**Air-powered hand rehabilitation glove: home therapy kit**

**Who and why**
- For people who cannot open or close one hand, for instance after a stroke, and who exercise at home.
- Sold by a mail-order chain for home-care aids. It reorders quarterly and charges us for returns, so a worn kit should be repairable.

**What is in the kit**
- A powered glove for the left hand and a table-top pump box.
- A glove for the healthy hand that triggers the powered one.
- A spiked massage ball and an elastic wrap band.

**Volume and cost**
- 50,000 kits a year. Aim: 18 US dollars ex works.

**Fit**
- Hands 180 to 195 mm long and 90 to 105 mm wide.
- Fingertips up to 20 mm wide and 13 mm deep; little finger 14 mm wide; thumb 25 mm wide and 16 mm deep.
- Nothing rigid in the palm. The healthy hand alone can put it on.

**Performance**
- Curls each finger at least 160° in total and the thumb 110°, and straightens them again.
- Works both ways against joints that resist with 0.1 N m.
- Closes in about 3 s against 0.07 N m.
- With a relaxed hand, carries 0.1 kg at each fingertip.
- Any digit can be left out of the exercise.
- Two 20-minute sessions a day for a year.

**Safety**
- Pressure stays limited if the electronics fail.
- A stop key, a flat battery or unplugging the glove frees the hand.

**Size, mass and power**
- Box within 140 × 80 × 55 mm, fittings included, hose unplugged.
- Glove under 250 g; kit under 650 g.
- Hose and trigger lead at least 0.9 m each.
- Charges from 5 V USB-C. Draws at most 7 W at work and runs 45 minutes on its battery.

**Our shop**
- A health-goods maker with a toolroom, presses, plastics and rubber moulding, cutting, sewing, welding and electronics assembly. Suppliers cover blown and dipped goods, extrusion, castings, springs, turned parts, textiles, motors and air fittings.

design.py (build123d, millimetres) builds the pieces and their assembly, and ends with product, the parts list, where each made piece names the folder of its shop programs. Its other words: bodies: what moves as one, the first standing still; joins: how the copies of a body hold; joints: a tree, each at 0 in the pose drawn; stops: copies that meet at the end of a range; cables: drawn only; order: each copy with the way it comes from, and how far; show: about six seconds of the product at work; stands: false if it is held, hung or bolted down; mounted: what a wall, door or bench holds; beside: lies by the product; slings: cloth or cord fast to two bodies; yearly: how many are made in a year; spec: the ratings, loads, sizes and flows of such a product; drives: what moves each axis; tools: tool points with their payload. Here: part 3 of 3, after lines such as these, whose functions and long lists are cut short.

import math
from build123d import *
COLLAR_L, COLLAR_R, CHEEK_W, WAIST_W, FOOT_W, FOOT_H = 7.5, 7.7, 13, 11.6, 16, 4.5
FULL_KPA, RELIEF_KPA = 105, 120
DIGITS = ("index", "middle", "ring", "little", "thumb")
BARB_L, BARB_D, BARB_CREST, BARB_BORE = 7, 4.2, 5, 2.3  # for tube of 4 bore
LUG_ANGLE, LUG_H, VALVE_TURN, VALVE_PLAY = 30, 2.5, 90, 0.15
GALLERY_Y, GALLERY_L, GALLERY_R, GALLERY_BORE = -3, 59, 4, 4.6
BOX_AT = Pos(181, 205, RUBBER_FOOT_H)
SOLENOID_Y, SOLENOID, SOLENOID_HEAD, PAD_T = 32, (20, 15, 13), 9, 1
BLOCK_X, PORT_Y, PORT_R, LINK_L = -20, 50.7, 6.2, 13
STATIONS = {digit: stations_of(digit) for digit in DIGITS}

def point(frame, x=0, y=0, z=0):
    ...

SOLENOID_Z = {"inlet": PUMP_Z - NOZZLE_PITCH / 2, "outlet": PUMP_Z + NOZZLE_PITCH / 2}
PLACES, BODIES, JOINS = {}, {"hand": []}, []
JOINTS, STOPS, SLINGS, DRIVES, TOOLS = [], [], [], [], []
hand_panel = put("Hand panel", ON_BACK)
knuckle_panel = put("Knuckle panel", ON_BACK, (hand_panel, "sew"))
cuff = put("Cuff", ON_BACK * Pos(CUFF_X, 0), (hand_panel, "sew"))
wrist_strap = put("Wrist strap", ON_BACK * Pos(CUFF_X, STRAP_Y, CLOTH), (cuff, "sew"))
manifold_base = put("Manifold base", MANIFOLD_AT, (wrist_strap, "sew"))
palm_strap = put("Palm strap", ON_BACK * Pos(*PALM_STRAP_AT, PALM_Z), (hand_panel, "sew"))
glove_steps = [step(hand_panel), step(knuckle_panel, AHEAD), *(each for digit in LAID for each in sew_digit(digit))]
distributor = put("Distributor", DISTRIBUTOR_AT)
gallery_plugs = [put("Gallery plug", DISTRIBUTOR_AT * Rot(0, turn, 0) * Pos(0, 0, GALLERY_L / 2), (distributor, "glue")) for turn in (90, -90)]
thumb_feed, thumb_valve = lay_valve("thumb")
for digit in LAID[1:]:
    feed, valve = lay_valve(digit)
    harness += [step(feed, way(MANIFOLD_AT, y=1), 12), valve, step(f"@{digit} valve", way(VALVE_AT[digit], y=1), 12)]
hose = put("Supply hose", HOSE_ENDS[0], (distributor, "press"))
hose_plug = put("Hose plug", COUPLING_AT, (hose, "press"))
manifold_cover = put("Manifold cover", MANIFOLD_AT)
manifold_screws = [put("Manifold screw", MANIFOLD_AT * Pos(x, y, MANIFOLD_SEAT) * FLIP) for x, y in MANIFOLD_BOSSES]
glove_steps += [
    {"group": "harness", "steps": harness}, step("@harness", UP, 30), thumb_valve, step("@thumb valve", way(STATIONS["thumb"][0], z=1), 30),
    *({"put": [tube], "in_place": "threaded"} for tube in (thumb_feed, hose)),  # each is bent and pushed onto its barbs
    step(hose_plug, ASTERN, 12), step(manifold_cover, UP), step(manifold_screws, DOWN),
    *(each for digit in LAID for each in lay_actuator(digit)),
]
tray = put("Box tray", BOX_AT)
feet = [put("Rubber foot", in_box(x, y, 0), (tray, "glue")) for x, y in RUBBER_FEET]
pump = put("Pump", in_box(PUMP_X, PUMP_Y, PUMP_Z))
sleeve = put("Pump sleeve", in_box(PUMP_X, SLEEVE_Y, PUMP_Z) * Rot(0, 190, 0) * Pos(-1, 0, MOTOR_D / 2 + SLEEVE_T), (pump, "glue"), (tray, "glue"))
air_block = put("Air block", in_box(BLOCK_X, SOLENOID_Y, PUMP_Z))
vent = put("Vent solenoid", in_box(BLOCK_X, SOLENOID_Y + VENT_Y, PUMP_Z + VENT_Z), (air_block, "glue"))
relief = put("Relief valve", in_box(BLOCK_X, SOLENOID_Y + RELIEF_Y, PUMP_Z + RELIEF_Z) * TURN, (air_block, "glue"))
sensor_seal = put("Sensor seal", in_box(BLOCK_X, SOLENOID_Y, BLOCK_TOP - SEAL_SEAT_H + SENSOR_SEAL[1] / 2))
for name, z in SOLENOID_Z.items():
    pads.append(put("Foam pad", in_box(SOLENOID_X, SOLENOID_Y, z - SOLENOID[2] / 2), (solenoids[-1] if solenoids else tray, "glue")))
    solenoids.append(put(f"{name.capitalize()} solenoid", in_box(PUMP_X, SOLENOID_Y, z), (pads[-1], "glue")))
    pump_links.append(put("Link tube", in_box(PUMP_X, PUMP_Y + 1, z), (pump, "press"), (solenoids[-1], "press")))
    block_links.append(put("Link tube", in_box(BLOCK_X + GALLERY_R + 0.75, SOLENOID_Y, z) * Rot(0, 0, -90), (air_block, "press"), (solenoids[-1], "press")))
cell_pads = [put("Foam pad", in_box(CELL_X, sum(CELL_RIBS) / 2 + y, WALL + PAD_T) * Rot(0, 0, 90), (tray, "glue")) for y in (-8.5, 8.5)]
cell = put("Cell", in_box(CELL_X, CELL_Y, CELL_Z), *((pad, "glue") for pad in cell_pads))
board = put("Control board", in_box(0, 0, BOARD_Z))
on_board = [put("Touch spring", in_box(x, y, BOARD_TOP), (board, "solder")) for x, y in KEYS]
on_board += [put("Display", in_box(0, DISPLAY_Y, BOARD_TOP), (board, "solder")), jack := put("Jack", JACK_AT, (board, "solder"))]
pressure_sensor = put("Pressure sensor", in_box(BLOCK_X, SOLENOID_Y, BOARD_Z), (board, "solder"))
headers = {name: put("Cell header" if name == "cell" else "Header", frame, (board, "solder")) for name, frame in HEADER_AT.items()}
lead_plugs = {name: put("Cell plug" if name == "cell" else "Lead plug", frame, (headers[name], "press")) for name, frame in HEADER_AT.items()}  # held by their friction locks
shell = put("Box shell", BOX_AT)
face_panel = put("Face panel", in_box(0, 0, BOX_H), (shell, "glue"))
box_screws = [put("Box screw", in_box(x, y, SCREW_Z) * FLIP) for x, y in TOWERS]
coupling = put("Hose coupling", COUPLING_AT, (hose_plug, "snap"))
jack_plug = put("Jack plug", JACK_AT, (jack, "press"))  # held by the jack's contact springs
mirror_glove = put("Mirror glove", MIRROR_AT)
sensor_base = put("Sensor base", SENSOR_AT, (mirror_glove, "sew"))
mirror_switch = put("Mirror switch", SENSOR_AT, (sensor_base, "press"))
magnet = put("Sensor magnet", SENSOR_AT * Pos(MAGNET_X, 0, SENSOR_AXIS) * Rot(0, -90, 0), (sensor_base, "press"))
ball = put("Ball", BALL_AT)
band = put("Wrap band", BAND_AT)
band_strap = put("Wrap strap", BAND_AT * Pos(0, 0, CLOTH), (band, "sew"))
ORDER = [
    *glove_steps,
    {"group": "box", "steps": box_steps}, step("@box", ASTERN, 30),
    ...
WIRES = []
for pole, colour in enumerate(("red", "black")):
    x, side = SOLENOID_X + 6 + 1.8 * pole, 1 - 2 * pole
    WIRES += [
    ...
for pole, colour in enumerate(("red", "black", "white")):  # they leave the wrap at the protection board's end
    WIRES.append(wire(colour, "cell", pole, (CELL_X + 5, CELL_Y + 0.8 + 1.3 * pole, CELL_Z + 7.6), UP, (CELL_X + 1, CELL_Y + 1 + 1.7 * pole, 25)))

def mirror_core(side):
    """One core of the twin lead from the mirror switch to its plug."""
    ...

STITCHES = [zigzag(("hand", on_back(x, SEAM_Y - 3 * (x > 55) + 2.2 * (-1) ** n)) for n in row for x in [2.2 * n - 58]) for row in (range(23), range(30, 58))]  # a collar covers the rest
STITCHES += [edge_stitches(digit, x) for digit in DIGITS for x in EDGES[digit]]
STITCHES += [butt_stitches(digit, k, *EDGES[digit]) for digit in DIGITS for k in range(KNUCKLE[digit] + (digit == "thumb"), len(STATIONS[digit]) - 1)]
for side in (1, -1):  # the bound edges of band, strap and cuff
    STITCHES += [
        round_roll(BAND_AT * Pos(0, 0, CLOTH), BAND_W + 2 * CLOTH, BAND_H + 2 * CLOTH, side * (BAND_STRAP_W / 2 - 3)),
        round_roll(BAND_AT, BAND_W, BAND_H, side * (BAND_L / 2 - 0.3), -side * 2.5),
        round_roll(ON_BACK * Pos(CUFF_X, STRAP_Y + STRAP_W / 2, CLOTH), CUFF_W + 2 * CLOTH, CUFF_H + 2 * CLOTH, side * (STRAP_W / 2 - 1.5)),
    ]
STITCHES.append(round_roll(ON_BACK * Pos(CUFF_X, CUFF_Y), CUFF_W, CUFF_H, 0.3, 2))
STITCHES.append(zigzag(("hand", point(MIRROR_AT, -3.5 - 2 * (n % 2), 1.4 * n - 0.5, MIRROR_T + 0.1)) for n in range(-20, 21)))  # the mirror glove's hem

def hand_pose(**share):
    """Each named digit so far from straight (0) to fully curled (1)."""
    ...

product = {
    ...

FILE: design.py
    "joins": JOINS,
    "joints": JOINTS,
    "stops": STOPS,
    "slings": SLINGS,
    "drives": DRIVES,
    "tools": TOOLS,
    # Rails: USB-C 5 V, 0.6 A, through a resettable fuse to the charger. The cell's 3.7 V (header BT1, with its thermistor) feeds the regulator U6 and, through the switch Q5, the drives: 1.8 A at most.
    # U6 gives 3 V, 30 mA, to controller, display and touch keys and, through the switch Q7, to the pressure sensor.
    # Pump, 1.2 A, started on a ramp: Q1, header J3. Inlet and outlet solenoids, 0.22 A each: Q2, Q3, headers J4, J5. Vent solenoid, 0.15 A: Q4, header J7.
    # Stop: the power key has a latching touch chip of its own, U4, which opens Q5 and Q7 through Q6, whatever the controller does; the vent then falls open. The hose plug's latch frees the hand too.
    # Force: the pressure sensor U5 reads the hose, and the controller ends each stroke at the pressure or suction that the force key has set, with one finger open or five.
    # Mirror switch: two-core lead to the jack J6. The three touch keys and the display sit on the board.
    "cables": [*WIRES, mirror_core(1), mirror_core(-1), *STITCHES],
    "order": ORDER,
    "show": [
        {"move": hand_pose(index=0.52, middle=0.85, ring=0.85, little=0.85, thumb=0.85), "seconds": 2.2},  # the index stops where the thumb meets it
        {"move": hand_pose(index=0.05, middle=0.05, ring=0.05, little=0.05, thumb=0.05), "seconds": 2.5},
        {"move": {"index valve": VALVE_TURN}, "seconds": 0.5},  # a shut valve takes its finger out of the exercise
        {"move": hand_pose(middle=0.5, ring=0.5, little=0.5, thumb=0.5), "seconds": 1.4},
    ],
    "stands": False,
    "mounted": [cuff],  # worn: the cuff is strapped round the wearer's wrist, and the rest of the kit lies on the table
    "beside": [ball, band, band_strap],
    "spec": {
        "volts": 5, "watts": 7,
        "grams": 520,
        "flows": [{"of": "air", "bar": RELIEF_KPA / 100, "in": list(point(BOX_AT, BLOCK_X + GALLERY_R + BARB_L - 1, SOLENOID_Y, SOLENOID_Z["outlet"])), "out": list(point(STATIONS[digit][-1], y=-COLLAR_L / 2)), "open": {f"{digit} valve": 0}, "shut": {f"{digit} valve": VALVE_TURN}, "bore": 2} for digit in DIGITS],
    },
}
